**Small air-driven rotary actuator, 90 degrees**

**Who needs it and why**
- Builders of small assembly machines, who turn a gripper or clamp between two end positions all day.
- They have compressed air at the station, little room, and want no motor or controller.

**Performance**
- Swing of 90 degrees. The user can set any smaller swing without opening the body.
- 0.5 N m at 6 bar.
- 1,290 degrees a second, or 0.07 s a swing, with a load of 150 kg mm².
- Carries 30 N along the axis and a tilting moment of 0.2 N m.
- End positions repeat within 0.05 degrees. The load must arrive without a hard knock.

**Size and mass**
- At most 70 mm long, 45 mm wide and 70 mm high, over everything that stands out.
- At most 270 g.

**Fits to**
- Machine: by either side face, two M6 holes 25 mm apart, with seats for 8 mm centring sleeves, 2.5 mm deep.
- Tool: four M3 on a 20 mm circle, a 10 H7 centring bore and a 3 H7 dowel hole.
- Air: two M3 ports for hoses 3 mm outside, 1.8 mm inside. Filtered air, 3 to 6.5 bar. The machine has the valve and adjustable exhaust throttles.
- Sensing: the user's round 4 mm magnetic switches, one for each end position. They need a field of 2 to 3 mT.

**Environment**
- Indoors, from +5 °C. IP52.

**Volume and making**
- 1,000 a year.
- We have a general machine shop with turning, milling and grinding. Regular suppliers cover castings, extrusions, sintered parts, sheet cutting, rubber and plastics, heat treatment, plating and anodising, and catalogue parts.

## Design

**What the load asks for**

Ninety degrees in 0.07 s is a mean of 22.4 rad/s. If the speed climbs evenly, the load arrives at 45 rad/s with ½ × 0.00015 × 45² = 0.15 J. Spinning it up takes only about 0.1 N m, so the 0.5 N m is there for the user's work. Stopping is the harder problem. The drive keeps pushing while the load is braked, and 0.05 degrees at a stop radius of 12 mm is only 0.010 mm.

**A vane or a rack**

A rack piston on a pinion of 5 mm radius needs a bore of about 17 mm for this torque, with seal losses, and a stroke of 8 mm. It would fit, and round piston seals are easy. But it adds a rack, a pinion and end caps, and at each stop the load is thrown across the tooth clearance.

A vane turns the shaft directly. A chamber 32 mm across and 12 long round a 10 mm hub displaces 12 × (32² − 10²)/8 = 1,386 mm³ a radian, which gives 0.83 N m at 6 bar. I estimate seal drag at 0.23 N m, which leaves 0.6. Two vanes would double the torque, but the divider between the ports takes up 81 degrees. With a second divider, each half turn would have 9 degrees left for a vane after the 90 of swing. One vane it is. The price is a seal with corners.

The chamber lies wholly in the middle block, so the vane seal runs on one unbroken bore. The flat rear cover is its other end wall.

**Stopping softly in a 45 mm width**

A rubber bumper with 1 mm of give would have to take about 0.2 J, a mean of 200 N, and it creeps. Hydraulic absorbers spread the work. I use 3.5 mm of a 4 mm stroke, which is 0.292 rad at 12 mm. The drive adds 0.6 × 0.292 = 0.175 J, so 0.33 J in all, against 0.7 × 3.5/4 = 0.61 J available. The mean force is 94 N. The rod's head then seats on a rigid sleeve, which sets the end position.

If a single lever struck the absorbers directly, they would have to lie at 45 degrees. A 34 mm absorber would then reach 8.5 + 34 × 0.71 = 33 mm from the axis, 65 mm across the pair. So a catch on the shaft pushes two loose 5 mm balls on each side along a U-shaped track. Both absorbers stand upright in the top face, 24 mm apart.

The balls also set the angle. One more ball through a stop bore takes 24 degrees off the swing, and one turn of the M6 × 0.5 absorber moves the end by 2.4. If an absorber is backed out too far, the catch lands on a wall in the track at 49 degrees from the middle. That is an undamped safeguard; whether catch and fork survive a blow at full speed has still to be worked out.

**The track**

The balls bear on a disc of 16MnCr5, case hardened along the track. Its groove is 4.15 mm deep, beyond the middle of each ball, so the row leans on one unbroken wall. A hard-anodised aluminium insert only closes the groove. Two dowels and an M3 screw hold both plates to the middle block. The stop housing goes over them with 0.2 mm of play.

**Shaft, bearings and the joint to the tool**

At 6.5 bar the air pushes the rotor sideways with 0.65 × 21 × 12 = 164 N. The braking force on the catch works against it; even if the two added up, they would give only about 140 N on the rear bearing and 125 N on the front one. A 688 and a thin 6801 have static ratings of several hundred newtons or more. Their centres are 43.5 mm apart, so the tilting moment adds under 5 N. The 688 takes the 30 N along the axis: a screw clamps its inner ring and a threaded plug its outer ring. The 6801 floats in its seat.

The rotor is stainless steel 420. Two flats carry the magnet carrier, the catch and a fork in the flange. One M4 screw at 2.5 N m clamps them with 2.5/(0.2 × 0.004) = 3.1 kN. Friction at about 4.6 mm radius, with a coefficient of 0.12, then holds 1.7 N m, against 0.9 from the vane at 6.5 bar without seal drag, so the fork's play gives no backlash.

**Keeping air in and dirt out**

Moulded nitrile seals sit in grooves round the vane and the divider, squeezed by 12 %. An O-ring seals the shaft at each end of the chamber. A PTFE ring, pressed in flush, forms the gland's chamber-side wall and closes on the hub, so air cannot pass round the hub past the vane. An O-ring 35 × 1.5 seals the cover joint. Air that passes the shaft seals leaves through the front bearing's shields and a 0.8 mm vent in the plug.

**Switches without a cable**

Two 5 × 5 magnets ride on an aluminium carrier, one behind each side slot. The user slides a switch along the slot to the set end. I estimate 4.5 mT or more there, still to be tested. There are no internal cables or hoses. Both air fittings stand on top.

**Making 1,000 a year**

The three blocks are milled from square bar in aluminium 6061 and hard anodised. At this number, bar stock gives dense metal round the chamber without a casting tool. The chamber is fine bored and polished for the seals. Rotor, flange, carrier, plug and PTFE rings start on the lathe. The catch is laser cut and broached, then its head is hardened and ground. Bearings, absorbers, balls, fittings, magnets, screws, pins and O-rings are bought.

**Putting it together**

1. Pins, front shaft seal and PTFE ring go into the middle block, then the rotor and the divider from the rear.
2. The cover closes the chamber, followed by the rear bearing, its screw and the air fittings. The chamber can be leak tested here.
3. The carrier and insert go on from the front. The catch is pressed on with the press bearing on the rear shaft screw, so no force passes through the bearing. Then the plug goes in.
4. The disc is screwed down in the open, and the stop housing and flange follow.
5. Balls drop through the stop bores, and the absorbers and locknuts close them.

Balls and absorbers are changed the same way, without opening the body. Medium threadlocker lets the screws go for a change of seals.

**Check against the brief**

- Swing: met, 90 degrees, and any smaller angle by balls and absorbers from outside.
- Torque: 0.6 N m calculated at 6 bar; to be tested, since seal drag is an estimate. At 3 bar about 0.2 N m is left.
- Speed with 150 kg mm²: to be tested. The exhaust throttles are essential: unthrottled, 0.6 N m over the whole swing is 0.94 J, more than an absorber takes.
- 30 N and 0.2 N m: met. With the air and braking loads they put about 145 N across the 688 and 30 N along it, against a static rating of several hundred.
- Repeatability: to be tested.
- Soft arrival: to be tested; by calculation 0.33 J against 0.61, with the throttles set.
- Size: met, 62 × 40 × 59.5 mm at the full swing against 70 × 45 × 70, and up to 64.5 high with an absorber backed out 5 mm for a smaller one. Mass: met, 235 g against 270.
- Machine, tool and air connections: met in threads, pitches and seats; a bracket beside a switch has little room (see below). Switches: slots met, field to be tested.
- IP52 and running at +5 °C: to be tested.
- Use all day: not shown. It needs the buyer's cycle rate, the absorbers' energy limit per hour and a wear test of seals and balls.
- 1,000 a year: met with bar work and small rubber tools.

Weak spots:

- Ball on ball, 94 N gives a contact pressure of about 5.3 GPa, above the usual static limit of 4.2 to 4.6. The balls are wearing parts, and their wear shifts the end positions. This stays open: hollow-ended pieces between the balls must bring the pressure down before release, since balls large enough to do so would not pass the M6 stop bores.
- A switch stands 0.6 mm proud of its slot, so a mounting bracket must end in front of it, within the first 13.8 mm. The sleeve seats reach to 12.8, which leaves the bracket 1 mm of metal there. If that is too thin for the buyer, the holes must move forward or the bracket be grooved for the switch.
- The lower front dowel has only about 1.3 mm of metal beside it at the thinnest place.

design.py (build123d, millimetres) builds the pieces and their assembly, and ends with product, the parts list, where each made piece names the folder of its shop programs. Its other words: bodies: what moves as one, the first standing still; joins: how the copies of a body hold; joints: a tree, each at 0 in the pose drawn; stops: copies that meet at the end of a range; followers: pushed along until they touch; order: each copy with the way it comes from, and how far; show: about six seconds of the product at work; yearly: how many are made in a year; spec: the ratings, loads, sizes and flows of such a product; turn: leaves its place by turning; drives: what moves each axis; tools: tool points with their payload; tolerances: datums, sizes and fits that matter, by piece. Part 1 of 2:

FILE: design.py
"""Pneumatic miniature swivel vane, size 40: 90 degrees, 0.5 N m at 6 bar, hydraulic end damping.

A vane turns the shaft. A catch on the shaft pushes loose balls along a U-shaped track onto two shock absorbers.
Pieces on the axis are built with z along it, toward the rear, and y toward the top face. Names that end in _AT
are distances along the axis from the front face of the stop housing.
"""
from math import asin, cos, degrees, radians, sin, sqrt, tan

from build123d import *


# Body
SIDE, CORNER, EDGE, LEAD_IN = 40, 2, 0.3, 0.3
HALF = SIDE / 2
STOP_L, VANE_L, COVER_L = 20, 22, 13
COVER_AT = STOP_L + VANE_L
RELIEF_FROM, RELIEF_L, RELIEF_R = 11.5, 15, 4
RELIEF_RUN_OUT = 1.3  # the collar's broken edge ends this far from a relief's wall
# C-slots. Round magnetic switches of 4 mm slide into the two side slots and stand 0.6 proud, so a bracket ends in front of them
SLOT_D, SLOT_MOUTH, SLOT_SUNK = 4.2, 3.6, 1.3
TOP_SLOT_X, TOP_SLOT_L = 6.75, 14.6
TOP_SLOT_DRILLED, MOUTH_DEPTH = 12.5, 2.5
# The slit at the front joint in each upper relief is blind: a land shuts drips and dust out of the track. Air that passes the
# front shaft seal leaves through the flange bearing's shields
SLIT_W, SLIT_DEPTH, SLIT_FROM, SLIT_FLOOR = 5, 0.5, 11.3, 10.5
LABEL_L, LABEL_W, LABEL_R, LABEL_Z, LABEL_SUNK = 24.6, 9.5, 4, 5.5, 0.3
LABEL_T, LABEL_GAP = 0.25, 0.2

# Mounting faces: M6 behind seats for centring sleeves 8 H7
MOUNT_AT, MOUNT_PITCH, MOUNT_M, MOUNT_CORE = 8.8, 25, 6, 5
SLEEVE_D, SLEEVE_DEPTH, MOUNT_DRILLED = 8, 2.5, 10
MOUNT_TAPPED, DRILL_POINT = 8.5, 140

# Housing screws and dowels
M3, M3_CORE, M3_CLEAR, M3_SINK = 3, 2.5, 3.2, 5.8
M4, M4_CORE, M4_CLEAR, M4_SINK = 4, 3.3, 4.3, 7.5
CAP_HEADS = {M3: (5.5, 2.5), M4: (7, 3)}  # ISO 4762: across the head, across its socket
FRONT_SCREWS = [(-4, 15), (4, 15), (8.2, -16.3), (-8.2, -16.3)]
FRONT_SCREW_L, FRONT_SINK, FRONT_TAPPED, FRONT_DRILLED = 20, 5, 6, 7
REAR_PITCH, REAR_SCREW_L, REAR_SINK = 31, 12, 7
REAR_SCREWS = [(x * REAR_PITCH / 2, y * REAR_PITCH / 2) for x, y in ((-1, 1), (1, 1), (1, -1), (-1, -1))]
PIN_D, PIN_SLIP_D, PIN_SPARE = 2, 2.02, 1  # m6 pins: H7 in the vane housing, a slip fit elsewhere; captive in blind holes
# The lower front dowel stands off the middle, where the land between the magnet room and the underside is wider
FRONT_DOWELS, REAR_DOWELS, DOWEL_L = [(0, 16.5), (4.5, -17.6)], [(-17.5, -11.5), (17.5, -11.5)], 8
DIVIDER_PINS, DIVIDER_PIN_L = [(-4.25, 10.3), (4.25, 10.3)], 16

# Drive: 0.83 N m at 6 bar, of which the seals take about 0.23; nearly 9 cm3 a cycle
BORE_D, HUB_D, CHAMBER_L = 32, 10, 12
DISPLACEMENT = CHAMBER_L * (BORE_D ** 2 - HUB_D ** 2) / 8  # mm3 a radian
BORE_EDGE = 0.2  # the bore's lead-in; the seals' corners fill it, where a larger one would lead air round them
CHAMBER_AT = COVER_AT - CHAMBER_L
CHAMBER_MIDDLE = CHAMBER_AT + CHAMBER_L / 2
DOWEL_HOLE, DIVIDER_PIN_HOLE = DOWEL_L / 2 + PIN_SPARE, (DIVIDER_PIN_L - CHAMBER_L) / 2 + PIN_SPARE
VANE_T, VANE_GAP, VANE_ROOT_R = 5, 0.25, 3
# The divider is widest at its pins, which stand 1.5 diameters from its edges; its back is narrower, to leave the ports open
DIVIDER_W, DIVIDER_FOOT_W, DIVIDER_BACK_W, DIVIDER_KNEE, DIVIDER_SHOULDER, DIVIDER_GAP = 14.5, 5.5, 10, 8.5, 11.5, 0.1
DIVIDER_L = CHAMBER_L - 2 * DIVIDER_GAP

# Vane seal and divider seal
GLAND_W, GLAND_DEPTH = 2.5, 1.85  # from the groove's floor to the wall that the seal runs on
GLAND_FOOT = HUB_D / 2 + 0.05  # where the vane's groove ends, just clear of the hub
SEAL_H, SEAL_W, SEAL_BEVEL = 2.1, 2.2, 0.8
SQUEEZE = SEAL_H - GLAND_DEPTH  # 12 %
SEAL_CORNER = 0.25  # leads each seal into the bore and onto the hub; squeezed, it still fills the chamber's corner
SEAL_GRIP, FOOT_PRESS = 0.1, 0.15  # each seal is stretched into its groove by this a side; the vane seal's feet are pressed on the hub
SEAL_LONG = CHAMBER_L + 2 * (SQUEEZE - SEAL_GRIP)
VANE_SEAL_HIGH, DIVIDER_SEAL_HIGH = BORE_D / 2 - GLAND_FOOT + SQUEEZE + FOOT_PRESS, (BORE_D - HUB_D) / 2 + 2 * (SQUEEZE - SEAL_GRIP)

# Each shaft seal is an O-ring in a closed gland, squeezed 13 % and filling 76 % of it. The gland's wall on the chamber side is a
# shoulder seal of PTFE, pressed in flush and held captive by the divider's foot. The press closes its bore on the hub, so that
# no air passes round the hub, and the vane seal runs over its face. The press outlasts the ring's shrinking at +5 C
SHAFT_RING_CORD, SHAFT_GLAND_D, SHAFT_GLAND_L, SHAFT_HOLE_D = 1.5, 12.6, 1.8, 10.3
SHOULDER_SEAT_D, SHOULDER_SEAL_T, SHOULDER_SEAL_TIGHT, SHOULDER_SEAL_PLAY = 16, 1.2, 0.1, 0.08
SHAFT_RING_SUNK = SHOULDER_SEAL_T + SHAFT_GLAND_L / 2
# The cover is clamped flat on a land between the bore and the housing seal, which keeps the two chambers apart
FACE_RING_CORD, FACE_GROOVE_BORE, FACE_GROOVE_D, FACE_GROOVE_DEPTH = 1.5, 33.8, 38, 1.15  # squeezed 23 %
FACE_RING_BORE = FACE_GROOVE_D - 2 * FACE_RING_CORD

# Two shielded bearings as bore, outside, width, inner ring's outside. The rear one locates the shaft; the front one floats
FLANGE_BEARING, FLANGE_BEARING_AT = (12, 21, 5, 14.9), 2.5  # 6801: pressed on the flange, slides in its seat
REAR_BEARING, REAR_BEARING_AT = (8, 16, 5, 10.6), 46  # 688: the shaft screw clamps its inner ring, the plug its outer ring
TIGHT, SLIP, END_PLAY = 0.01, 0.01, 0.5  # m5 and H7; g6 and H7
FLANGE_SEAT_D, REAR_SEAT_D = FLANGE_BEARING[1] + SLIP, REAR_BEARING[1] + SLIP
REAR_RELIEF_D, RING_RELIEF = 13.6, 0.2
RING_EDGE, SHIELD_SUNK, SHIELD_GAP = 0.15, 0.3, 0.02

# Bearing plug: a ring nut M35 x 0.5, set to 2 N m with a pin spanner; its four turns bear twenty times the 500 N that this gives.
# It also shuts the hollow cover; a hole through its middle lets out air that passes the rear shaft seal
PLUG_M, PLUG_PITCH, PLUG_TAPPED, PLUG_T, PLUG_SUNK, PLUG_FLOOR, PLUG_GAP, PLUG_VENT_D = 35, 0.5, 3.5, 2.5, 0.2, 0.8, 0.2, 0.8
PLUG_AT = REAR_BEARING_AT + REAR_BEARING[2]
PLUG_L = COVER_AT + COVER_L - PLUG_SUNK - PLUG_AT
SPANNER_HOLES, SPANNER_D, SPANNER_DEPTH = [(-12, 0), (12, 0)], 2.5, 1.5
HOLLOW_D, HOLLOW_DEPTH, HOLLOW_BOSS_D, HOLLOW_BOSS_SUNK = PLUG_M - PLUG_PITCH, 8.8, 19.6, 4.5

# Stop track. The hardened disc holds each ball to beyond its middle, so that the row bears on one unbroken wall. The insert only
# closes the groove; it is aluminium, which lets the magnets' field through. Two dowels and a screw fix both to the vane housing
TRACK_AT, TRACK_R = 15.6, 12
BALL_D, BALLS_A_SIDE, GROOVE_D, INSERT_GROOVE_D = 5, 2, 5.1, 6
DISC_AT, TRACK_RIM_R, TRACK_CROWN_R, TRACK_BORE_D = 12.2, 15.5, 12.6, 13.2
TRACK_TOP, TRACK_BLEND_R = 8, 4.5  # the straight grooves end here
TRACK_DOWELS, TRACK_DOWEL_L = [(-3.6, 8.9), (3.6, 8.9)], 10  # 1.5 diameters from the crown, the plates' bore and the magnet room
TRACK_DOWEL_SUNK, TRACK_HOLE_D = DOWEL_HOLE - PIN_SPARE, PIN_D + SLIP
TRACK_HARD_TOP = 6.5  # the disc is case hardened as far up as a ball bears on it; its crown stays soft round the reamed dowel holes
TRACK_SCREW, TRACK_SCREW_L, TRACK_TAPPED, TRACK_DRILLED = (0, 9.3), 14, 7, 7.8
POCKET_PLAY, POCKET_TOP, POCKET_CORNER, HEAD_ROOM_AT = 0.2, 9.6, 2, 8.8  # the stop housing goes over the track without touching it
POCKET_AT, POCKET_R, HEAD_ROOM_D = DISC_AT - POCKET_PLAY, TRACK_RIM_R + POCKET_PLAY, 2 * (TRACK_CROWN_R + POCKET_PLAY)
CATCH_T, CATCH_W, CATCH_R, CATCH_HUB_D, CATCH_ROOT_R, CATCH_GAP = 2.5, 4, 13, 12.5, 2.5, 0.35
CATCH_AT = TRACK_AT - CATCH_T / 2
CATCH_WAY = CATCH_T + 2 * CATCH_GAP  # the disc is sunk by this inside the ring; the lips on both sides keep the balls in
INSERT_AT = TRACK_AT + CATCH_WAY / 2
DISC_T, INSERT_T = INSERT_AT - DISC_AT, STOP_L - INSERT_AT
DISC_GROOVE_DEPTH, INSERT_GROOVE_DEPTH = (GROOVE_D + CATCH_WAY) / 2, (GROOVE_D - CATCH_WAY) / 2
SWING = 90
# With an absorber backed out too far or a ball missing, the catch lands on the end of its way in the hardened disc, while the
# magnets and their carrier are still clear. A slope in that wall clears the catch's root
CATCH_LIMIT, WAY_SLOPE, WAY_SLOPE_L = SWING / 2 + 4, 30, 3
CATCH_FLANK_FROM = sqrt((CATCH_HUB_D / 2 + CATCH_ROOT_R) ** 2 - (CATCH_W / 2 + CATCH_ROOT_R) ** 2)
# Each ball added through a stop bore takes 24 degrees off the swing. An absorber gives them back over 5 mm outward, and takes
# 6 more inward, so any angle from 90 to 0 can be set
BALL_STEP = 2 * degrees(asin(BALL_D / 2 / TRACK_R))
BALL_ANGLES = [degrees(asin((CATCH_W + BALL_D) / 2 / TRACK_R)) + k * BALL_STEP for k in range(BALLS_A_SIDE)]

# Shock absorbers M6 x 0.5 and their locknuts
ABSORBER_M, ABSORBER_PITCH, ABSORBER_L = 6, 0.5, 34
ABSORBER_NECK_D, ABSORBER_NECK_L, ABSORBER_HEX, ABSORBER_HEX_L, FILLER_D, FILLER_DEPTH = 5.1, 2, 4, 2.2, 3.2, 0.6
# The last ball strikes the flat, hardened head of the rod, and the head seats on the nose, a rigid stop sleeve, before the stroke ends
NOSE_D, NOSE_L, HEAD_L, ROD_D, ROD_L, STROKE, STROKE_SPARE = 4.7, 4.5, 2.8, 2, 9, 4, 0.5
ROD_TRAVEL = STROKE - STROKE_SPARE
NUT_HEX, NUT_T, NUT_EDGE = 8, 3, 0.5
LAST_BALL = radians(BALL_ANGLES[-1] + SWING / 2)
STOP_Y = -TRACK_R * cos(LAST_BALL) + BALL_D / 2 + HEAD_L  # height of the sleeve's end over the axis

# Air ports M3, and their fittings for hose 3 x 1.8
PORT_AT, PORT_X = 37.5, TOP_SLOT_X
FITTING_HEX, FITTING_D, FITTING_L, FITTING_RING_T = 5, 5.6, 5.7, 0.5
FITTING_NOTCHES, FITTING_NOTCH_W, FITTING_NOTCH_DEPTH, FITTING_EDGE = (1.3, 2.8, 4.3), 0.6, 0.15, 0.7
HOSE_D, HOSE_DEPTH, FITTING_BORE, FITTING_STUD, PORT_TAPPED = 3, 4, 1.5, 3, 4

# Output flange
FLANGE_D, FLANGE_OUT, FLANGE_T, FLANGE_EDGE = 28, 7, 6.5, 0.5
FLANGE_L = FLANGE_OUT + CATCH_AT
FLANGE_SHOULDER_D, FLANGE_HUB_D, FLANGE_SINK = 14.5, 11.8, 7
TOOL_PCD, TOOL_PILOT_D, TOOL_PILOT_DEPTH, TOOL_DOWEL_D = 20, 10, 2.5, 3  # tool face: 4 x M3, 10 H7, 3 H7
TOOL_SCREWS = [(TOOL_PCD / 2 * cos(radians(a)), TOOL_PCD / 2 * sin(radians(a))) for a in (45, 135, 225, 315)]
TOOL_DOWEL = (0, TOOL_PCD / 2)

# Rotor shaft. The catch is pressed on its ground stem, and the flange's fork slides over the two flats. The flange screw, at 2.5 N m,
# clamps flange, catch and magnet carrier against the hub's shoulder; friction alone then holds 1.7 N m without backlash
ROTOR_AT, PILOT_D, PILOT_L, STEM_D, FLATS = 3, 6, 7, 8, 6.5
FIT_PLAY, CARRIER_PLAY, FORK_PLAY = 0.02, 0.05, 0.05
FORK_W = FLATS + TIGHT + FORK_PLAY
HUB_RAMP = 0.4  # the hub's ends slope by this much, over twice the length, to open the seals that go over them
ROTOR_L = PLUG_AT - END_PLAY - ROTOR_AT
FLANGE_BORE_DEPTH = CATCH_AT - ROTOR_AT + END_PLAY
FORK_DEPTH = FLANGE_BORE_DEPTH - PILOT_L
FLANGE_SCREW_L, ROTOR_FRONT_TAPPED, ROTOR_FRONT_DRILLED = 10, 8.1, 9.2
M5, M5_CORE, SHAFT_SCREW_L, ROTOR_REAR_TAPPED, ROTOR_REAR_DRILLED = 5, 4.2, 8, 9.2, 10.5

# Magnet carrier. Each magnet lies across a fork, its poles along its path, and passes behind one side slot. For any end position
# from 45 degrees to 0 it gives 4.5 mT or more along that slot, where the switch is slid to meet it; switches need 2 to 3 mT
MAGNET_D, MAGNET_L, MAGNET_R, MAGNET_PLAY, MAGNET_ANGLE = 5, 5, 12.8, 0.1, 60  # the angle from the vane
ARM_W, ARM_L, ARM_RELIEF_D, CARRIER_HUB_D, CARRIER_BLEND_R, CARRIER_GAP = 7, 14, 2, 11, 3, 0.25
CARRIER_AT, SHOULDER_AT = CATCH_AT + CATCH_T, STOP_L + CARRIER_GAP + MAGNET_D
CARRIER_L = SHOULDER_AT - CARRIER_AT
MAGNET_ROOM_R, MAGNET_ROOM_CORNER, OVERTRAVEL = 15.8, 3.2, 8  # the arms have room for so many degrees beyond each end
MAGNET_ROOM_DEPTH = MAGNET_D + 2 * CARRIER_GAP

SIDES = (-1, 1)
ON_BASE = (Align.CENTER, Align.CENTER, Align.MIN)
FROM_FACE = (Align.CENTER, Align.CENTER, Align.MAX)


def rear_face(z):
    """A face at z that looks to the rear."""
    return Plane.XY.offset(z)


def front_face(z):
    """A face at z that looks to the front; x is mirrored on it."""
    return Plane((0, 0, z), x_dir=(-1, 0, 0), z_dir=(0, 0, -1))


def from_front(spots):
    """The same spots as they lie on a face that looks to the front."""
    return [(-x, y) for x, y in spots]


def top_face(z):
    """The top of a block, with its origin at z."""
    return Plane((0, HALF, z), x_dir=(1, 0, 0), z_dir=(0, 1, 0))


def bore(face, spots, *steps, lead_in=0, point=False):
    """Sinks a stepped hole into a face at each spot. Steps are (diameter, depth), the widest first; the last may end in a drill's point."""
    with Locations(face), Locations(*spots):
        for diameter, depth in steps:
            Cylinder(diameter / 2, depth, align=FROM_FACE, mode=Mode.SUBTRACT)
        if lead_in:
            Cone(steps[0][0] / 2, steps[0][0] / 2 + lead_in, lead_in, align=FROM_FACE, mode=Mode.SUBTRACT)
        if point:
            with Locations((0, 0, -depth)):
                Cone(0, diameter / 2, diameter / 2 / tan(radians(DRILL_POINT / 2)), align=FROM_FACE, mode=Mode.SUBTRACT)


def section(*points):
    """Half of a round piece's section, through (radius, z) points."""
    with BuildSketch(Plane.XZ) as half:
        Polygon(*points, align=None)
    return half.sketch


def block_outline():
    """The section that the three housings share."""
    with BuildSketch() as outline:
        Rectangle(SIDE, SIDE)
        chamfer(vertices(), CORNER)
    return outline.sketch


def block(length):
    with BuildPart() as body:
        extrude(block_outline(), length)
        chamfer(edges().filter_by(Plane.XY), EDGE)
    return body.part


def u_shape(radius, top):
    """A half round below the axis, with straight sides up to top."""
    with BuildSketch() as shape:
        with BuildLine():
            ThreePointArc((-radius, 0), (0, -radius), (radius, 0))
            Polyline((radius, 0), (radius, top), (-radius, top), (-radius, 0))
        make_face()
    return shape.sketch


def pocket_outline():
    with BuildSketch() as outline:
        add(u_shape(POCKET_R, POCKET_TOP))
        fillet(vertices().group_by(Axis.Y)[-1], POCKET_CORNER)
        Circle(HEAD_ROOM_D / 2)
    return outline.sketch


def magnet_room_outline():
    """All that the carrier sweeps. The wedge that is left at the top carries the track."""
    slope = radians(MAGNET_ANGLE + SWING / 2 + OVERTRAVEL - 90)
    apex = (ARM_W / 2 + CARRIER_GAP) / cos(slope)
    with BuildSketch() as outline:
        Circle(MAGNET_ROOM_R)
        Polygon((0, apex), (SIDE, apex + SIDE * tan(slope)), (-SIDE, apex + SIDE * tan(slope)), align=None, mode=Mode.SUBTRACT)
        fillet(vertices().group_by(Axis.Y)[-1], MAGNET_ROOM_CORNER)
        Circle(CARRIER_HUB_D / 2 + END_PLAY)
    return outline.sketch


def double_d(play=0):
    """The hole that takes the shaft's two flats."""
    with BuildSketch() as hole:
        Circle((STEM_D + play) / 2)
        Rectangle(FLATS + play, 2 * STEM_D, mode=Mode.INTERSECT)
    return hole.sketch


def shaft_passage(chamber_face, wall):
    """The shaft's hole through an end wall of the chamber: the seat for the shoulder seal, then the O-ring's gland."""
    bore(chamber_face, [(0, 0)], (SHOULDER_SEAT_D, SHOULDER_SEAL_T), (SHAFT_HOLE_D, wall))
    bore(chamber_face.offset(-SHOULDER_SEAL_T), [(0, 0)], (SHAFT_GLAND_D, SHAFT_GLAND_L), lead_in=LEAD_IN)


def make_stop_housing():
    with BuildPart() as housing:
        add(block(STOP_L))
        # pocket for the track, and room for the head of its screw
        with BuildSketch(rear_face(POCKET_AT)):
            add(pocket_outline())
        extrude(amount=STOP_L, mode=Mode.SUBTRACT)
        chamfer(faces().sort_by(Axis.Z)[-1].inner_wires().edges(), LEAD_IN)
        bore(rear_face(POCKET_AT), [(0, 0)], (HEAD_ROOM_D, POCKET_AT - HEAD_ROOM_AT))
        # seat of the flange bearing
        bore(front_face(0), [(0, 0)], (FLANGE_SEAT_D, HEAD_ROOM_AT), lead_in=LEAD_IN)
        bore(front_face(0), FRONT_SCREWS, (M3_SINK, FRONT_SINK), (M3_CLEAR, STOP_L))
        bore(rear_face(STOP_L), FRONT_DOWELS, (PIN_SLIP_D, DOWEL_HOLE), lead_in=LEAD_IN)
        # stop bores, in line with the straight grooves
        bore(top_face(TRACK_AT), [(side * TRACK_R, 0) for side in SIDES], (ABSORBER_M, HALF - POCKET_TOP + POCKET_CORNER))
        # each side: a C-slot and two mounting holes
        with BuildSketch(top_face(TRACK_AT)):
            with GridLocations(SIDE - 2 * SLOT_SUNK, 0, 2, 1):
                Circle(SLOT_D / 2)
            with GridLocations(SIDE, 0, 2, 1):
                Rectangle(2 * SLOT_SUNK, SLOT_MOUTH)
        extrude(amount=-SIDE, mode=Mode.SUBTRACT)
        for side in SIDES:
            face = Plane((side * HALF, 0, MOUNT_AT), x_dir=(0, 1, 0), z_dir=(side, 0, 0))
            holes = [(way * MOUNT_PITCH / 2, 0) for way in SIDES]
            bore(face, holes, (SLEEVE_D, SLEEVE_DEPTH), (MOUNT_CORE, MOUNT_DRILLED), lead_in=EDGE / 2, point=True)
            bore(face.offset(-SLEEVE_DEPTH), holes, (MOUNT_M, MOUNT_TAPPED - SLEEVE_DEPTH), lead_in=LEAD_IN)
    return housing.part


def make_vane_housing():
    floor, collar_edge = CHAMBER_AT - STOP_L, HALF - RELIEF_FROM - RELIEF_RUN_OUT
    with BuildPart() as housing:
        add(block(VANE_L))
        # corner reliefs, with broken edges
        with BuildSketch():
            with GridLocations(SIDE + RELIEF_FROM, SIDE + RELIEF_FROM, 2, 2):
                RectangleRounded(SIDE - RELIEF_FROM, SIDE - RELIEF_FROM, RELIEF_R)
            with GridLocations(2 * RELIEF_FROM, SIDE, 2, 2):
                RegularPolygon(EDGE, 4)
            with GridLocations(SIDE, 2 * RELIEF_FROM, 2, 2):
                RegularPolygon(EDGE, 4)
        extrude(amount=RELIEF_L, mode=Mode.SUBTRACT)
        # the collar behind them, with broken edges too
        with BuildSketch(rear_face(RELIEF_L)):
            with GridLocations(SIDE, SIDE, 2, 2):
                Rectangle(2 * collar_edge, 2 * collar_edge)
        extrude(amount=EDGE, mode=Mode.SUBTRACT)
        with Locations((0, 0, RELIEF_L)):
            add(block(VANE_L - RELIEF_L))
        # vane chamber, the groove for the housing seal, shaft seal and ports
        bore(rear_face(VANE_L), [(0, 0)], (BORE_D, CHAMBER_L), lead_in=BORE_EDGE)
        with BuildSketch(rear_face(VANE_L)):
            Circle(FACE_GROOVE_D / 2)
            Circle(FACE_GROOVE_BORE / 2, mode=Mode.SUBTRACT)
        extrude(amount=-FACE_GROOVE_DEPTH, mode=Mode.SUBTRACT)
        shaft_passage(rear_face(floor), floor)
        bore(rear_face(floor), DIVIDER_PINS, (PIN_D, DIVIDER_PIN_HOLE), lead_in=LEAD_IN)
        bore(top_face(PORT_AT - STOP_L), [(side * PORT_X, 0) for side in SIDES], (M3, PORT_TAPPED), (M3_CORE, HALF / 2))
        # room for the magnet carrier
        extrude(magnet_room_outline(), MAGNET_ROOM_DEPTH, dir=(0, 0, 1), mode=Mode.SUBTRACT)
        # a slit in each upper relief
        with BuildSketch():
            with Locations((0, SLIT_FLOOR + SLIT_W / 2)), GridLocations(2 * SLIT_FROM + HALF, 0, 2, 1):
                SlotOverall(HALF, SLIT_W)
        extrude(amount=SLIT_DEPTH, mode=Mode.SUBTRACT)
        # the track's screw and dowels
        bore(front_face(0), [TRACK_SCREW], (M3, TRACK_TAPPED), (M3_CORE, TRACK_DRILLED))
        bore(front_face(0), TRACK_DOWELS, (PIN_D, DOWEL_HOLE), lead_in=LEAD_IN)
        # two C-slots in the top
        bore(front_face(0), [(side * TOP_SLOT_X, HALF - SLOT_SUNK) for side in SIDES], (SLOT_D, TOP_SLOT_DRILLED), point=True)
        with BuildSketch(top_face(0)):
            with GridLocations(2 * TOP_SLOT_X, 0, 2, 1):
                SlotOverall(2 * TOP_SLOT_L, SLOT_MOUTH, rotation=90)
        extrude(amount=-MOUTH_DEPTH, mode=Mode.SUBTRACT)
        # screws and dowels of both joints
        bore(front_face(0), FRONT_SCREWS, (M3, FRONT_TAPPED), (M3_CORE, FRONT_DRILLED))
        bore(front_face(0), from_front(FRONT_DOWELS), (PIN_D, DOWEL_HOLE), lead_in=LEAD_IN)
        bore(rear_face(VANE_L), REAR_SCREWS, (M3, VANE_L - RELIEF_L))
        bore(rear_face(VANE_L), REAR_DOWELS, (PIN_D, DOWEL_HOLE), lead_in=LEAD_IN)
    return housing.part


def make_rear_cover():
    seat, boss = REAR_BEARING_AT - COVER_AT, COVER_L - HOLLOW_BOSS_SUNK
    with BuildPart() as cover:
        add(block(COVER_L))
        # the flat front is the chamber's end wall
        shaft_passage(front_face(0), seat)
        bore(front_face(0), DIVIDER_PINS, (PIN_SLIP_D, DIVIDER_PIN_HOLE), lead_in=LEAD_IN)
        bore(front_face(0), REAR_DOWELS, (PIN_SLIP_D, DOWEL_HOLE), lead_in=LEAD_IN)
        # hollow, threaded for the plug, round a boss that seats the rear bearing
        bore(rear_face(COVER_L), [(0, 0)], (PLUG_M, PLUG_TAPPED), (HOLLOW_D, HOLLOW_DEPTH), lead_in=LEAD_IN)
        with BuildSketch(rear_face(COVER_L - HOLLOW_DEPTH)):
            Circle(HOLLOW_BOSS_D / 2)
        extrude(amount=HOLLOW_DEPTH - HOLLOW_BOSS_SUNK)
        bore(rear_face(boss), [(0, 0)], (REAR_SEAT_D, boss - seat), (REAR_RELIEF_D, boss - seat + RING_RELIEF), lead_in=LEAD_IN)
        bore(rear_face(COVER_L), REAR_SCREWS, (M3_SINK, REAR_SINK), (M3_CLEAR, COVER_L))
        with BuildSketch(top_face(LABEL_Z)):
            RectangleRounded(LABEL_L, LABEL_W, LABEL_R)
        extrude(amount=-LABEL_SUNK, mode=Mode.SUBTRACT)
    return cover.part


def flange_profile():
    """The flange's outside as (radius, z), from its tool face to the end of its hub."""
    rim, shoulder, journal, hub = FLANGE_D / 2, FLANGE_SHOULDER_D / 2, (FLANGE_BEARING[0] + TIGHT) / 2, FLANGE_HUB_D / 2
    seat = FLANGE_OUT + FLANGE_BEARING_AT
    return [(rim - FLANGE_EDGE, 0), (rim, FLANGE_EDGE), (rim, FLANGE_T - EDGE), (rim - EDGE, FLANGE_T), (shoulder, FLANGE_T),
            (shoulder, seat), (journal, seat), (journal, seat + FLANGE_BEARING[2]), (hub, seat + FLANGE_BEARING[2] + LEAD_IN),
            (hub, FLANGE_L - LEAD_IN), (hub - LEAD_IN, FLANGE_L)]


def make_flange():
    with BuildPart() as flange:
        revolve(section((0, 0), *flange_profile(), (0, FLANGE_L)), Axis.Z)
        bore(front_face(0), [(0, 0)], (TOOL_PILOT_D, TOOL_PILOT_DEPTH), (M4_SINK, FLANGE_SINK), (M4_CLEAR, FLANGE_L), lead_in=LEAD_IN)
        bore(front_face(0), TOOL_SCREWS, (M3, FLANGE_T))
        bore(front_face(0), [TOOL_DOWEL], (TOOL_DOWEL_D, FLANGE_T), lead_in=LEAD_IN)
        # seat for the shaft's pilot, and the fork that takes its flats
        bore(rear_face(FLANGE_L), [(0, 0)], (PILOT_D, FLANGE_BORE_DEPTH))
        with BuildSketch(rear_face(FLANGE_L)):
            Rectangle(FORK_W, FLANGE_D)
        extrude(amount=-FORK_DEPTH, mode=Mode.SUBTRACT)
        chamfer(edges().filter_by(Axis.Y).group_by(Axis.Z)[-1], LEAD_IN)
    return flange.part


def rotor_profile():
    """The shaft's outside as (radius, z): pilot, stem, hub, rear journal."""
    pilot, stem, hub, journal = (PILOT_D - SLIP) / 2, (STEM_D + TIGHT) / 2, HUB_D / 2, (REAR_BEARING[0] - SLIP) / 2
    front, rear = SHOULDER_AT - ROTOR_AT, REAR_BEARING_AT - ROTOR_AT
    return [(pilot - LEAD_IN, 0), (pilot, LEAD_IN), (pilot, PILOT_L), (stem, PILOT_L + stem - pilot),
            (stem, front), (hub - HUB_RAMP, front), (hub, front + 2 * HUB_RAMP), (hub, rear - 2 * HUB_RAMP), (hub - HUB_RAMP, rear),
            (journal, rear), (journal, ROTOR_L - LEAD_IN), (journal - LEAD_IN, ROTOR_L)]


def vane_outline():
    with BuildSketch() as outline:
        Rectangle(VANE_T, BORE_D, align=(Align.CENTER, Align.MAX))
        Circle(BORE_D / 2 - VANE_GAP, mode=Mode.INTERSECT)
        Circle(HUB_D / 2)
        fillet(vertices().filter_by_position(Axis.Y, -HUB_D / 2, -VANE_T / 2), VANE_ROOT_R)
    return outline.sketch


def make_rotor():
    wall = CHAMBER_AT - ROTOR_AT
    tip = BORE_D / 2 - VANE_GAP
    with BuildPart() as rotor:
        revolve(section((0, 0), *rotor_profile(), (0, ROTOR_L)), Axis.Z)
        # vane, blended into the hub
        with BuildSketch(rear_face(wall + VANE_GAP)):
            add(vane_outline())
        extrude(amount=CHAMBER_L - 2 * VANE_GAP)
        # seal groove: along the tip, and down both ends to the hub
        with BuildSketch(Plane.XZ.offset(GLAND_FOOT)):
            with Locations((0, wall + GLAND_DEPTH - GLAND_W), (0, wall + CHAMBER_L - GLAND_DEPTH + GLAND_W)):
                SlotOverall(2 * GLAND_W, GLAND_W, rotation=90)
        extrude(amount=tip, mode=Mode.SUBTRACT)
        with BuildSketch(Plane.XZ.offset(BORE_D / 2 - GLAND_DEPTH)):
            with Locations((0, wall + CHAMBER_L / 2)):
                Rectangle(GLAND_W, CHAMBER_L)
        extrude(amount=GLAND_DEPTH, mode=Mode.SUBTRACT)
        # two flats for the flange, the catch and the magnet carrier
        with BuildSketch(rear_face(PILOT_L)):
            with GridLocations(FLATS + TIGHT + STEM_D, 0, 2, 1):
                Rectangle(STEM_D, STEM_D)
        extrude(amount=SHOULDER_AT - ROTOR_AT - PILOT_L, mode=Mode.SUBTRACT)
        bore(front_face(0), [(0, 0)], (M4, ROTOR_FRONT_TAPPED), (M4_CORE, ROTOR_FRONT_DRILLED))
        bore(rear_face(ROTOR_L), [(0, 0)], (M5, ROTOR_REAR_TAPPED), (M5_CORE, ROTOR_REAR_DRILLED))
    return rotor.part


def divider_outline():
    with BuildSketch() as outline:
        foot = sqrt((HUB_D / 2 + VANE_GAP) ** 2 - (DIVIDER_FOOT_W / 2) ** 2)
        back = sqrt((BORE_D / 2 - DIVIDER_GAP) ** 2 - (DIVIDER_BACK_W / 2) ** 2)
        flank = [(DIVIDER_FOOT_W / 2, foot), (DIVIDER_W / 2, DIVIDER_KNEE), (DIVIDER_W / 2, DIVIDER_SHOULDER),
                 (DIVIDER_BACK_W / 2, back), (DIVIDER_BACK_W / 2, BORE_D)]
        Polygon(*flank, *[(-x, y) for x, y in reversed(flank)], align=None)
        Circle(BORE_D / 2 - DIVIDER_GAP, mode=Mode.INTERSECT)
        Circle(HUB_D / 2 + VANE_GAP, mode=Mode.SUBTRACT)
    return outline.sketch


def make_divider():
    with BuildPart() as divider:
        extrude(divider_outline(), DIVIDER_L, dir=(0, 0, 1))
        # seal groove all round
        with BuildSketch():
            with Locations((0, HUB_D / 2 + GLAND_DEPTH - GLAND_W), (0, BORE_D / 2 - GLAND_DEPTH + GLAND_W)):
                SlotOverall(2 * GLAND_W, GLAND_W, rotation=90)
        extrude(amount=DIVIDER_L, mode=Mode.SUBTRACT)
        for end in (front_face(0), rear_face(DIVIDER_L)):
            with BuildSketch(end):
                Rectangle(GLAND_W, BORE_D)
            extrude(amount=DIVIDER_GAP - GLAND_DEPTH, mode=Mode.SUBTRACT)
        bore(rear_face(DIVIDER_L), DIVIDER_PINS, (PIN_SLIP_D, DIVIDER_L))
    return divider.part


def make_vane_seal():
    """A U at its free size, lying flat: x along the shaft, its feet on y = 0."""
    with BuildPart() as seal:
        with BuildSketch():
            Rectangle(SEAL_LONG, VANE_SEAL_HIGH, align=(Align.CENTER, Align.MIN))
            Rectangle(SEAL_LONG - 2 * SEAL_H, VANE_SEAL_HIGH - SEAL_H, align=(Align.CENTER, Align.MIN), mode=Mode.SUBTRACT)
        extrude(amount=SEAL_W / 2, both=True)
        chamfer(edges().filter_by(Plane.XY).filter_by_position(Axis.Y, SEAL_H, BORE_D), SEAL_BEVEL)
        with BuildSketch():
            with Locations((0, VANE_SEAL_HIGH)), GridLocations(SEAL_LONG, 0, 2, 1):
                RegularPolygon(SEAL_CORNER, 4)
        extrude(amount=SEAL_W, both=True, mode=Mode.SUBTRACT)
    return seal.part


def make_divider_seal():
    """A closed frame at its free size, lying flat: x along the shaft."""
    with BuildPart() as seal:
        with BuildSketch():
            Rectangle(SEAL_LONG, DIVIDER_SEAL_HIGH)
            Rectangle(SEAL_LONG - 2 * SEAL_H, DIVIDER_SEAL_HIGH - 2 * SEAL_H, mode=Mode.SUBTRACT)
        extrude(amount=SEAL_W / 2, both=True)
        chamfer(edges().filter_by(Plane.XY), SEAL_BEVEL)
        with BuildSketch():
            with GridLocations(SEAL_LONG, DIVIDER_SEAL_HIGH, 2, 2):
                RegularPolygon(SEAL_CORNER, 4)
        extrude(amount=SEAL_W, both=True, mode=Mode.SUBTRACT)
    return seal.part


def make_shoulder_seal():
    """A ring at its free size. The face z = 0 looks into the chamber and has sharp edges; the back is chamfered to enter its seat."""
    with BuildPart() as seal:
        Cylinder((SHOULDER_SEAT_D + SHOULDER_SEAL_TIGHT) / 2, SHOULDER_SEAL_T, align=ON_BASE)
        chamfer(faces().sort_by(Axis.Z)[-1].edges(), LEAD_IN)
        bore(front_face(0), [(0, 0)], (HUB_D + SHOULDER_SEAL_PLAY, SHOULDER_SEAL_T))
    return seal.part


def catch_outline():
    with BuildSketch() as outline:
        Rectangle(CATCH_W, CATCH_R, align=(Align.CENTER, Align.MAX))
        Circle(CATCH_R, mode=Mode.INTERSECT)
        Circle(CATCH_HUB_D / 2)
        fillet(vertices().filter_by_position(Axis.Y, -CATCH_HUB_D / 2, -CATCH_W), CATCH_ROOT_R)
    return outline.sketch


def make_catch():
    with BuildPart() as catch:
        extrude(catch_outline(), CATCH_T, dir=(0, 0, 1))
        extrude(double_d(), CATCH_T, dir=(0, 0, 1), mode=Mode.SUBTRACT)
    return catch.part


def track_outline():
    """The U of the track, and a crown between its legs for the dowels and the screw."""
    with BuildSketch() as outline:
        add(u_shape(TRACK_RIM_R, TRACK_TOP))
        Circle(TRACK_CROWN_R)
        fillet(vertices().filter_by_position(Axis.Y, TRACK_TOP - 1, TRACK_TOP + 1).filter_by_position(Axis.X, -TRACK_R, TRACK_R), TRACK_BLEND_R)
    return outline.sketch


def track_plate(thickness, groove_d, groove_depth):
    """A plate below z = 0, with a round-bottomed groove along the track in that face."""
    # Each plate carries its part of the whole U; the ring above the straight grooves, which the catch never enters, is left out
    with BuildPart() as plate:
        extrude(track_outline(), thickness, dir=(0, 0, -1))
        with BuildLine() as track:
            Line((-TRACK_R, HALF), (-TRACK_R, 0))
            ThreePointArc((-TRACK_R, 0), (0, -TRACK_R), (TRACK_R, 0))
            Line((TRACK_R, 0), (TRACK_R, HALF))
        with BuildSketch(Plane((-TRACK_R, HALF, groove_d - groove_depth), x_dir=(0, 0, 1), z_dir=(0, -1, 0))):
            SlotOverall(2 * groove_d, groove_d)
        sweep(path=track.line, mode=Mode.SUBTRACT)
        bore(rear_face(0), [(0, 0)], (TRACK_BORE_D, thickness))
        bore(rear_face(0), [TRACK_SCREW], (M3_CLEAR, thickness))
        for face in (rear_face(0), front_face(-thickness)):
            bore(face, TRACK_DOWELS, (TRACK_HOLE_D, thickness), lead_in=LEAD_IN)
    return plate.part


def way_end(side, reach=TRACK_R):
    """The wall that ends the catch's way on one side, from the centre hole outward: the slope, then the face for the catch's flank."""
    flank = CATCH_W / 2
    wall = [(flank + WAY_SLOPE_L * tan(radians(WAY_SLOPE)), CATCH_FLANK_FROM - WAY_SLOPE_L), (flank, CATCH_FLANK_FROM), (flank, reach)]
    return [tuple(Vector(side * across, -out).rotate(Axis.Z, side * CATCH_LIMIT))[:2] for across, out in wall]


def make_ring_groove_disc():
    with BuildPart() as disc:
        add(track_plate(DISC_T, GROOVE_D, DISC_GROOVE_DEPTH))
        # way for the catch, between its two end walls
        with BuildSketch():
            Polygon(*way_end(-1), (0, -HALF), *reversed(way_end(1)), align=None)
            Circle(TRACK_R, mode=Mode.INTERSECT)
        extrude(amount=-CATCH_WAY, mode=Mode.SUBTRACT)
    return disc.part


def make_straight_groove_insert():
    with BuildPart() as insert:
        add(track_plate(INSERT_T, INSERT_GROOVE_D, INSERT_GROOVE_DEPTH))
    return insert.part


def along_arms(radius):
    """A place on each arm of the magnet carrier, with x pointing outward."""
    return PolarLocations(radius, 2, -90 - MAGNET_ANGLE, 2 * MAGNET_ANGLE, endpoint=True)


def carrier_outline():
    with BuildSketch() as outline:
        with along_arms(ARM_L / 2):
            Rectangle(ARM_L, ARM_W)
        Circle(CARRIER_HUB_D / 2)
        fillet(vertices().filter_by_position(Axis.X, -CARRIER_HUB_D / 2, CARRIER_HUB_D / 2), CARRIER_BLEND_R)
    return outline.sketch


def make_magnet_carrier():
    fork = MAGNET_L + MAGNET_PLAY
    with BuildPart() as carrier:
        Cylinder(CARRIER_HUB_D / 2, CARRIER_L, align=ON_BASE)
        with BuildSketch(rear_face(CARRIER_L)):
            add(carrier_outline())
            # a fork in each arm; the magnet rests on the land between its two corner reliefs
            with along_arms(MAGNET_R - MAGNET_D / 2):
                Rectangle(MAGNET_D, fork, align=(Align.MIN, Align.CENTER), mode=Mode.SUBTRACT)
                with GridLocations(0, fork - ARM_RELIEF_D, 1, 2):
                    Circle(ARM_RELIEF_D / 2, mode=Mode.SUBTRACT)
        extrude(amount=-MAGNET_D)
        extrude(double_d(CARRIER_PLAY), CARRIER_L, dir=(0, 0, 1), mode=Mode.SUBTRACT)
    return carrier.part


def plug_profile():
    """The plug's outside as (radius, z): a sleeve that bears on the bearing's outer ring, and a threaded brim."""
    sleeve, brim, under = (REAR_BEARING[1] - PLUG_GAP) / 2, PLUG_M / 2, PLUG_L - PLUG_T
    return [(sleeve - LEAD_IN / 2, 0), (sleeve, LEAD_IN / 2), (sleeve, under), (brim - EDGE, under), (brim, under + EDGE),
            (brim, PLUG_L - EDGE), (brim - EDGE, PLUG_L)]


def make_bearing_plug():
    with BuildPart() as plug:
        revolve(section((0, 0), *plug_profile(), (0, PLUG_L)), Axis.Z)
        bore(front_face(0), [(0, 0)], (REAR_RELIEF_D, PLUG_L - PLUG_FLOOR), (PLUG_VENT_D, PLUG_L))
        bore(rear_face(PLUG_L), SPANNER_HOLES, (SPANNER_D, SPANNER_DEPTH))
    return plug.part


def make_type_label():
    with BuildPart() as label:
        with BuildSketch():
            RectangleRounded(LABEL_L - 2 * LABEL_GAP, LABEL_W - 2 * LABEL_GAP, LABEL_R - LABEL_GAP)
        extrude(amount=LABEL_T)
    return label.part


# Bought parts

def hexagon(across_flats):
    with BuildSketch() as shape:
        RegularPolygon(across_flats / 2, 6, major_radius=False)
    return shape.sketch


def make_absorber():
    """From the end of its stop sleeve, z = 0, to its sealed filling screw."""
    head, nose, thread, neck = ABSORBER_L - ABSORBER_HEX_L, NOSE_D / 2, ABSORBER_M / 2, ABSORBER_NECK_D / 2
    shoulder = head - ABSORBER_NECK_L
    with BuildPart() as absorber:
        extrude(hexagon(ABSORBER_HEX).moved(Pos(0, 0, head)), ABSORBER_HEX_L)
        revolve(section((0, head), (thread, head), (thread, ABSORBER_L - 2 * EDGE), (ABSORBER_HEX / 2, ABSORBER_L), (0, ABSORBER_L)),
                Axis.Z, mode=Mode.INTERSECT)
        revolve(section((0, 0), (nose - EDGE, 0), (nose, EDGE), (nose, NOSE_L), (thread - EDGE, NOSE_L), (thread, NOSE_L + EDGE),
                        (thread, shoulder - EDGE), (neck, shoulder), (neck, head), (0, head)), Axis.Z)
        bore(front_face(0), [(0, 0)], (ROD_D + FIT_PLAY, ROD_L + END_PLAY))
        bore(rear_face(ABSORBER_L), [(0, 0)], (FILLER_D, FILLER_DEPTH))
    return absorber.part


def make_absorber_rod():
    """The back of its head is at z = 0."""
    with BuildPart() as rod:
        Cylinder(NOSE_D / 2, HEAD_L, align=FROM_FACE)
        chamfer(edges().filter_by(GeomType.CIRCLE), EDGE)
        Cylinder(ROD_D / 2, ROD_L, align=ON_BASE)
    return rod.part


def make_locknut():
    flat, rim = NUT_HEX / 2, NUT_HEX / 2 + 2 * NUT_EDGE
    with BuildPart() as nut:
        extrude(hexagon(NUT_HEX), NUT_T)
        revolve(section((ABSORBER_M / 2, 0), (flat, 0), (rim, NUT_EDGE), (rim, NUT_T - NUT_EDGE), (flat, NUT_T), (ABSORBER_M / 2, NUT_T)),
                Axis.Z, mode=Mode.INTERSECT)
    return nut.part


def make_air_fitting():
    rim = FITTING_D / 2
    notches = [point for z in FITTING_NOTCHES
               for point in ((rim, z - FITTING_NOTCH_W / 2), (rim - FITTING_NOTCH_DEPTH, z), (rim, z + FITTING_NOTCH_W / 2))]
    with BuildPart() as fitting:
        extrude(hexagon(FITTING_HEX), FITTING_L)
        revolve(section((0, 0), (rim, 0), *notches, (rim, FITTING_L - FITTING_EDGE), (rim - FITTING_EDGE, FITTING_L), (0, FITTING_L)),
                Axis.Z, mode=Mode.INTERSECT)
        Cylinder(M3 / 2, FITTING_RING_T + FITTING_STUD, align=FROM_FACE)
        bore(rear_face(FITTING_L), [(0, 0)], (HOSE_D, HOSE_DEPTH), (FITTING_BORE, FITTING_L + FITTING_RING_T + FITTING_STUD))
    return fitting.part


def make_ring(bore_d, outside_d, width):
    with BuildPart() as ring:
        Cylinder(outside_d / 2, width, align=ON_BASE)
        Cylinder(bore_d / 2, width, align=ON_BASE, mode=Mode.SUBTRACT)
    return ring.part


def make_inner_ring(bearing):
    bore_d, _, width, ring_d = bearing
    with BuildPart() as ring:
        add(make_ring(bore_d, ring_d, width))
        chamfer(edges().filter_by(GeomType.CIRCLE).group_by(SortBy.RADIUS)[0], RING_EDGE)
    return ring.part


def make_outer_ring(bearing):
    """The outer ring with its balls and shields, which stand back from its faces."""
    _, outside_d, width, ring_d = bearing
    rim, shield, inside = outside_d / 2, (2 * outside_d + ring_d) / 6, ring_d / 2 + SHIELD_GAP
    with BuildPart() as ring:
        revolve(section((inside, SHIELD_SUNK), (shield, SHIELD_SUNK), (shield, 0), (rim, 0), (rim, width), (shield, width),
                        (shield, width - SHIELD_SUNK), (inside, width - SHIELD_SUNK)), Axis.Z)
    return ring.part


def make_o_ring(bore_d, cord):
    with BuildPart() as ring:
        Torus((bore_d + cord) / 2, cord / 2)
    return ring.part


def make_cap_screw(d, length):
    """ISO 4762."""
    head_d, socket = CAP_HEADS[d]
    shank, head, edge = d / 2, head_d / 2, d / 10
    with BuildPart() as screw:
        revolve(section((0, -length), (shank - edge, -length), (shank, edge - length), (shank, 0), (head, 0), (head, d - edge),
                        (head - edge, d), (0, d)), Axis.Z)
        extrude(hexagon(socket).moved(Pos(0, 0, d)), -0.55 * d, mode=Mode.SUBTRACT)
    return screw.part


def make_button_screw(length):
    """ISO 7380 M5."""
    with BuildPart() as screw:
        with BuildSketch(Plane.XZ):
            with BuildLine():
                Polyline((1.9, 2.75), (0, 2.75), (0, -length), (1.9, -length), (2.5, 0.6 - length), (2.5, 0), (4.75, 0), (4.75, 0.4))
                RadiusArc((4.75, 0.4), (1.9, 2.75), -5.5)
            make_face()
        revolve(axis=Axis.Z)
        extrude(hexagon(3).moved(Pos(0, 0, 2.75)), -1.65, mode=Mode.SUBTRACT)
    return screw.part


def make_pin(diameter, length):
    """A dowel or a disc magnet, with chamfered ends."""
    with BuildPart() as pin:
        Cylinder(diameter / 2, length, align=ON_BASE)
        chamfer(edges().filter_by(GeomType.CIRCLE), 0.2)
    return pin.part


def make_ball():
    with BuildPart() as ball:
        Sphere(BALL_D / 2)
    return ball.part


def at(station, x=0, y=0):
    """The place of a piece on the axis, or at x, y beside it."""
    return Location(Plane((station, x, HALF + y), x_dir=(0, 1, 0), z_dir=(1, 0, 0)))


def upright(station, x, y, turn=0):
    """The place of a piece that stands square to the top face, y over the axis."""
    return Location((station, x, HALF + y), (0, 0, turn))

FACING_FRONT = Rot(0, 180, 0)
BALLS = [(side, side * angle) for side in SIDES for angle in BALL_ANGLES]

if __name__ == "__main__":
    front_screw, rear_screw = make_cap_screw(M3, FRONT_SCREW_L), make_cap_screw(M3, REAR_SCREW_L)
    dowel, divider_pin, track_dowel = make_pin(PIN_D, DOWEL_L), make_pin(PIN_D, DIVIDER_PIN_L), make_pin(PIN_D, TRACK_DOWEL_L)
    absorber, rod, locknut, ball = make_absorber(), make_absorber_rod(), make_locknut(), make_ball()
    fitting, fitting_ring = make_air_fitting(), make_ring(M3, FITTING_D, FITTING_RING_T)
    shoulder_seal, shaft_seal, magnet = make_shoulder_seal(), make_o_ring(HUB_D, SHAFT_RING_CORD), make_pin(MAGNET_D, MAGNET_L)
    assembly = Compound(children=[
        at(STOP_L) * make_vane_housing(),  # Vane housing-1
        at(0) * make_stop_housing(),  # Stop housing-1
        at(COVER_AT) * make_rear_cover(),  # Rear cover-1
        at(-FLANGE_OUT) * make_flange(),  # Flange-1
        at(ROTOR_AT) * make_rotor(),  # Rotor-1
        Location((CHAMBER_MIDDLE, 0, HALF - GLAND_FOOT + FOOT_PRESS), (-90, 0, 0)) * make_vane_seal(),  # Vane seal-1
        at(CHAMBER_AT + DIVIDER_GAP) * make_divider(),  # Divider-1
        Location((CHAMBER_MIDDLE, 0, HALF + (BORE_D + HUB_D) / 4), (90, 0, 0)) * make_divider_seal(),  # Divider seal-1
        at(CHAMBER_AT) * FACING_FRONT * shoulder_seal,  # Shoulder seal-1
        at(COVER_AT) * shoulder_seal,  # Shoulder seal-2
        at(CATCH_AT) * make_catch(),  # Catch-1
        at(INSERT_AT) * make_ring_groove_disc(),  # Ring-groove disc-1
        at(INSERT_AT) * FACING_FRONT * make_straight_groove_insert(),  # Straight-groove insert-1
        at(CARRIER_AT) * make_magnet_carrier(),  # Magnet carrier-1
        at(PLUG_AT) * make_bearing_plug(),  # Bearing plug-1
        upright(COVER_AT + LABEL_Z, 0, HALF - LABEL_SUNK, 90) * make_type_label(),  # Type label-1
        *[at(SHOULDER_AT - MAGNET_D / 2) * arm * Location((0, MAGNET_L / 2, 0), (90, 0, 0)) * magnet for arm in along_arms(MAGNET_R)],  # Magnet
        *[at(TRACK_AT, TRACK_R * sin(radians(a)), -TRACK_R * cos(radians(a))) * ball for _, a in BALLS],  # Stop ball
        *[upright(TRACK_AT, side * TRACK_R, STOP_Y, turn) * absorber for side, turn in zip(SIDES, (30, 0))],  # Absorber
        *[upright(TRACK_AT, side * TRACK_R, STOP_Y - ROD_TRAVEL) * rod for side in SIDES],  # Absorber rod
        *[upright(TRACK_AT, side * TRACK_R, HALF, 30) * locknut for side in SIDES],  # Locknut
        *[upright(PORT_AT, side * PORT_X, HALF + FITTING_RING_T, turn) * fitting for side, turn in zip(SIDES, (0, 20))],  # Air fitting
        *[upright(PORT_AT, side * PORT_X, HALF) * fitting_ring for side in SIDES],  # Fitting ring
        at(FLANGE_BEARING_AT) * make_outer_ring(FLANGE_BEARING),  # Flange bearing outer-1
        at(FLANGE_BEARING_AT) * make_inner_ring(FLANGE_BEARING),  # Flange bearing inner-1
        at(REAR_BEARING_AT) * make_outer_ring(REAR_BEARING),  # Rear bearing outer-1
        at(REAR_BEARING_AT) * make_inner_ring(REAR_BEARING),  # Rear bearing inner-1
        *[at(station) * shaft_seal for station in (CHAMBER_AT - SHAFT_RING_SUNK, COVER_AT + SHAFT_RING_SUNK)],  # Shaft seal
        at(COVER_AT - FACE_GROOVE_DEPTH / 2) * make_o_ring(FACE_RING_BORE, FACE_RING_CORD),  # Housing seal-1
        *[at(joint - DOWEL_L / 2, *spot) * dowel for joint, spots in ((STOP_L, FRONT_DOWELS), (COVER_AT, REAR_DOWELS)) for spot in spots],  # Dowel
        *[at(CHAMBER_MIDDLE - DIVIDER_PIN_L / 2, *spot) * divider_pin for spot in DIVIDER_PINS],  # Divider pin
        *[at(STOP_L + TRACK_DOWEL_SUNK - TRACK_DOWEL_L, *spot) * track_dowel for spot in TRACK_DOWELS],  # Track dowel
        at(DISC_AT, *TRACK_SCREW) * FACING_FRONT * make_cap_screw(M3, TRACK_SCREW_L),  # Track screw-1
        *[at(FRONT_SINK, *spot) * FACING_FRONT * front_screw for spot in FRONT_SCREWS],  # Front screw
        *[at(COVER_AT + COVER_L - REAR_SINK, *spot) * rear_screw for spot in REAR_SCREWS],  # Rear screw
        at(FLANGE_SINK - FLANGE_OUT) * FACING_FRONT * make_cap_screw(M4, FLANGE_SCREW_L),  # Flange screw-1
        at(PLUG_AT) * make_button_screw(SHAFT_SCREW_L),  # Shaft screw-1
    ])

FRONT, REAR, TOP = [-1, 0, 0], [1, 0, 0], [0, 0, 1]
ON_AXIS = {"at": [TRACK_AT, 0, HALF], "axis": REAR}
ALUMINIUM, OLIVE = "aluminium 6061-T6", "#b3b08a anodised aluminium"
ABSORBER = f"hydraulic shock absorber M6x0.5, stroke {STROKE} mm, 0.7 J, with hardened head, stop sleeve and return spring"


def copies(name, count):
    return [f"{name}-{k + 1}" for k in range(count)]


def thread(male, d, pitch, z0, z1):
    return [{"male": male, "d": d, "pitch": pitch, "from": [0, 0, z0], "to": [0, 0, z1]}]


product = {
    "name": "Pneumatic miniature swivel vane 40, 90 degrees, with hydraulic end damping",
    "yearly": 1000,
    "pieces": {
        "Vane housing": {"folder": "vane_housing", "material": ALUMINIUM, "finish": "#c6c8a0 anodised aluminium"},
        "Stop housing": {"folder": "stop_housing", "material": ALUMINIUM, "finish": OLIVE,
                         "threads": [{"male": False, "d": ABSORBER_M, "pitch": ABSORBER_PITCH, "from": [side * TRACK_R, HALF, TRACK_AT],
                                      "to": [side * TRACK_R, POCKET_TOP, TRACK_AT]} for side in SIDES]},
        "Rear cover": {"folder": "rear_cover", "material": ALUMINIUM, "finish": OLIVE,
                       "threads": thread(False, PLUG_M, PLUG_PITCH, COVER_L, COVER_L - PLUG_TAPPED)},
        "Flange": {"folder": "flange", "material": ALUMINIUM, "finish": "#948d76 anodised aluminium"},
        "Rotor": {"folder": "rotor", "material": "stainless steel 420", "finish": "stainless steel"},  # 1.4021 QT800, bought tempered
        "Vane seal": {"folder": "vane_seal", "material": "rubber NBR", "finish": "black rubber"},
        "Divider": {"folder": "divider", "material": ALUMINIUM, "finish": "anodised aluminium"},
        "Divider seal": {"folder": "divider_seal", "material": "rubber NBR", "finish": "black rubber"},
        "Shoulder seal": {"folder": "shoulder_seal", "material": "PTFE", "finish": "white plastic"},
        "Catch": {"folder": "catch", "material": "case-hardening steel 16MnCr5", "finish": "blackened steel"},
        "Ring-groove disc": {"folder": "ring_groove_disc", "material": "case-hardening steel 16MnCr5", "finish": "blackened steel"},
        "Straight-groove insert": {"folder": "straight_groove_insert", "material": ALUMINIUM, "finish": "anodised aluminium"},
        "Magnet carrier": {"folder": "magnet_carrier", "material": "aluminium 7075-T6", "finish": "aluminium"},
        "Bearing plug": {"folder": "bearing_plug", "material": ALUMINIUM, "finish": OLIVE,
                         "threads": thread(True, PLUG_M, PLUG_PITCH, PLUG_L - PLUG_T, PLUG_L)},
        "Type label": {"folder": "type_label", "material": "PET", "finish": "#3c5596 plastic"},
        "Magnet": {"bought": f"MAGNET {MAGNET_D}x{MAGNET_L}"},  # neodymium N42
        "Stop ball": {"bought": f"BALL {BALL_D}"},
        "Absorber": {"bought": ABSORBER, "material": "steel", "finish": "#2b3048 blackened steel", "inside": "#e8503c paint", "grams": 4,
                     "threads": thread(True, ABSORBER_M, ABSORBER_PITCH, NOSE_L, ABSORBER_L - ABSORBER_HEX_L - ABSORBER_NECK_L)},
        "Absorber rod": {"bought": ABSORBER, "material": "stainless steel", "finish": "stainless steel", "grams": 0.6},
        "Locknut": {"bought": "thin hexagon nut M6x0.5, 8 across flats", "material": "steel", "finish": "zinc steel", "grams": 0.6,
                    "threads": thread(False, ABSORBER_M, ABSORBER_PITCH, 0, NUT_T)},
        "Air fitting": {"bought": "straight air fitting M3 for hose 3 x 1.8, 10 bar", "material": "brass", "finish": "nickel", "grams": 0.9,
                        "threads": thread(True, M3, 0.5, 0, -FITTING_RING_T - FITTING_STUD)},
        "Fitting ring": {"bought": "sealing ring M3, polyamide", "material": "PA6", "finish": "black plastic", "grams": 0.01},
        "Flange bearing outer": {"bought": "BEARING 6801"},
        "Flange bearing inner": {"bought": "BEARING 6801"},
        "Rear bearing outer": {"bought": "BEARING 688"},
        "Rear bearing inner": {"bought": "BEARING 688"},
        "Shaft seal": {"bought": f"ORING {HUB_D}x{SHAFT_RING_CORD}", "material": "rubber NBR"},
        "Housing seal": {"bought": f"ORING {FACE_RING_BORE:g}x{FACE_RING_CORD}", "material": "rubber NBR"},
        "Dowel": {"bought": f"ISO2338 {PIN_D}x{DOWEL_L}"},
        "Divider pin": {"bought": f"ISO2338 {PIN_D}x{DIVIDER_PIN_L}"},
        "Track dowel": {"bought": f"ISO2338 {PIN_D}x{TRACK_DOWEL_L}"},
        "Track screw": {"bought": f"ISO4762 M3x{TRACK_SCREW_L}"},
        "Front screw": {"bought": f"ISO4762 M3x{FRONT_SCREW_L}"},
        "Rear screw": {"bought": f"ISO4762 M3x{REAR_SCREW_L}"},
        "Flange screw": {"bought": f"ISO4762 M4x{FLANGE_SCREW_L}"},
        "Shaft screw": {"bought": f"ISO7380 M5x{SHAFT_SCREW_L}"},
    },
    "bodies": {
        "housing": ["Vane housing-1"],
        "output": ["Rotor-1", "Vane seal-1", "Flange-1", "Flange screw-1", "Shaft screw-1", "Catch-1", "Magnet carrier-1", *copies("Magnet", 2),
                   "Flange bearing inner-1", "Rear bearing inner-1"],
        **{f"ball {k + 1}": [name] for k, name in enumerate(copies("Stop ball", len(BALLS)))},
        **{f"rod {k + 1}": [name] for k, name in enumerate(copies("Absorber rod", 2))},
    },
    "joins": [
        ["Flange bearing inner-1", "Flange-1", "press"], ["Catch-1", "Rotor-1", "press"],
        ["Shoulder seal-1", "Vane housing-1", "press"], ["Shoulder seal-2", "Rear cover-1", "press"],
        # m6 in H7 is a light drive fit; pin and hole are drawn at the same size
        *[[pin, "Vane housing-1", "press"] for pin in copies("Dowel", 4) + copies("Divider pin", 2) + copies("Track dowel", 2)],
        *[[name, "Magnet carrier-1", "glue"] for name in copies("Magnet", 2)],
        ["Type label-1", "Rear cover-1", "glue"],
        # medium threadlocker, which lets go for a change of seals
        ["Flange screw-1", "Rotor-1", "glue"], ["Shaft screw-1", "Rotor-1", "glue"], ["Bearing plug-1", "Rear cover-1", "glue"],
        *[[screw, "Vane housing-1", "glue"] for screw in copies("Front screw", 4) + copies("Rear screw", 4) + ["Track screw-1"]],
    ],
    # The ranges are those of the full swing, set with two balls a side. The absorbers and locknuts are listed as set
    "joints": [
        {"name": "swivel", "type": "hinge", "on": "housing", "moves": "output", **ON_AXIS, "range": [-SWING / 2, SWING / 2]},
        *[{"name": f"ball {k + 1}", "type": "hinge", "on": "housing", "moves": f"ball {k + 1}", **ON_AXIS, "range": [-SWING / 2, SWING / 2]}
          for k in range(len(BALLS))],
        *[{"name": f"rod {k + 1}", "type": "slide", "on": "housing", "moves": f"rod {k + 1}", "at": [TRACK_AT, side * TRACK_R, HALF + STOP_Y],
           "axis": TOP, "range": [0, ROD_TRAVEL]} for k, side in enumerate(SIDES)],
    ],
    # The catch pushes one row of balls, and the last ball pushes a rod until its head seats on the sleeve; the other row rolls after
    # the catch by its weight. Each rod is pushed out by its own spring.
    "followers": [
        *[{"joint": f"ball {k + 1}", "between": [f"Stop ball-{k + 1}", f"Stop ball-{k}" if k % BALLS_A_SIDE else "Catch-1"], "toward": -side}
          for k, (side, _) in enumerate(BALLS)],
        *[{"joint": f"rod {k}", "between": [f"Absorber rod-{k}", f"Stop ball-{k * BALLS_A_SIDE}"], "toward": -1} for k in (1, 2)],
    ],
    "stops": [
        *[{"joint": f"ball {k * BALLS_A_SIDE}", "at": side * SWING / 2, "between": [f"Stop ball-{k * BALLS_A_SIDE}", f"Absorber rod-{k}"]}
          for k, side in zip((1, 2), SIDES)],
        *[{"joint": f"rod {k}", "at": ROD_TRAVEL, "between": [f"Absorber rod-{k}", f"Absorber-{k}"]} for k in (1, 2)],
    ],
    # Supply: filtered air at 3 to 6.5 bar from the host's five-port valve, one fitting to each side of the vane.
    # There are no electrics: the two side slots take the user's magnetic switches, one for each end position.
    "drives": [{"joint": "swivel", "by": ["Vane housing-1", "Rotor-1"], "rated": 0.5, "peak": 0.6, "speed": 1290, "brake": False}],
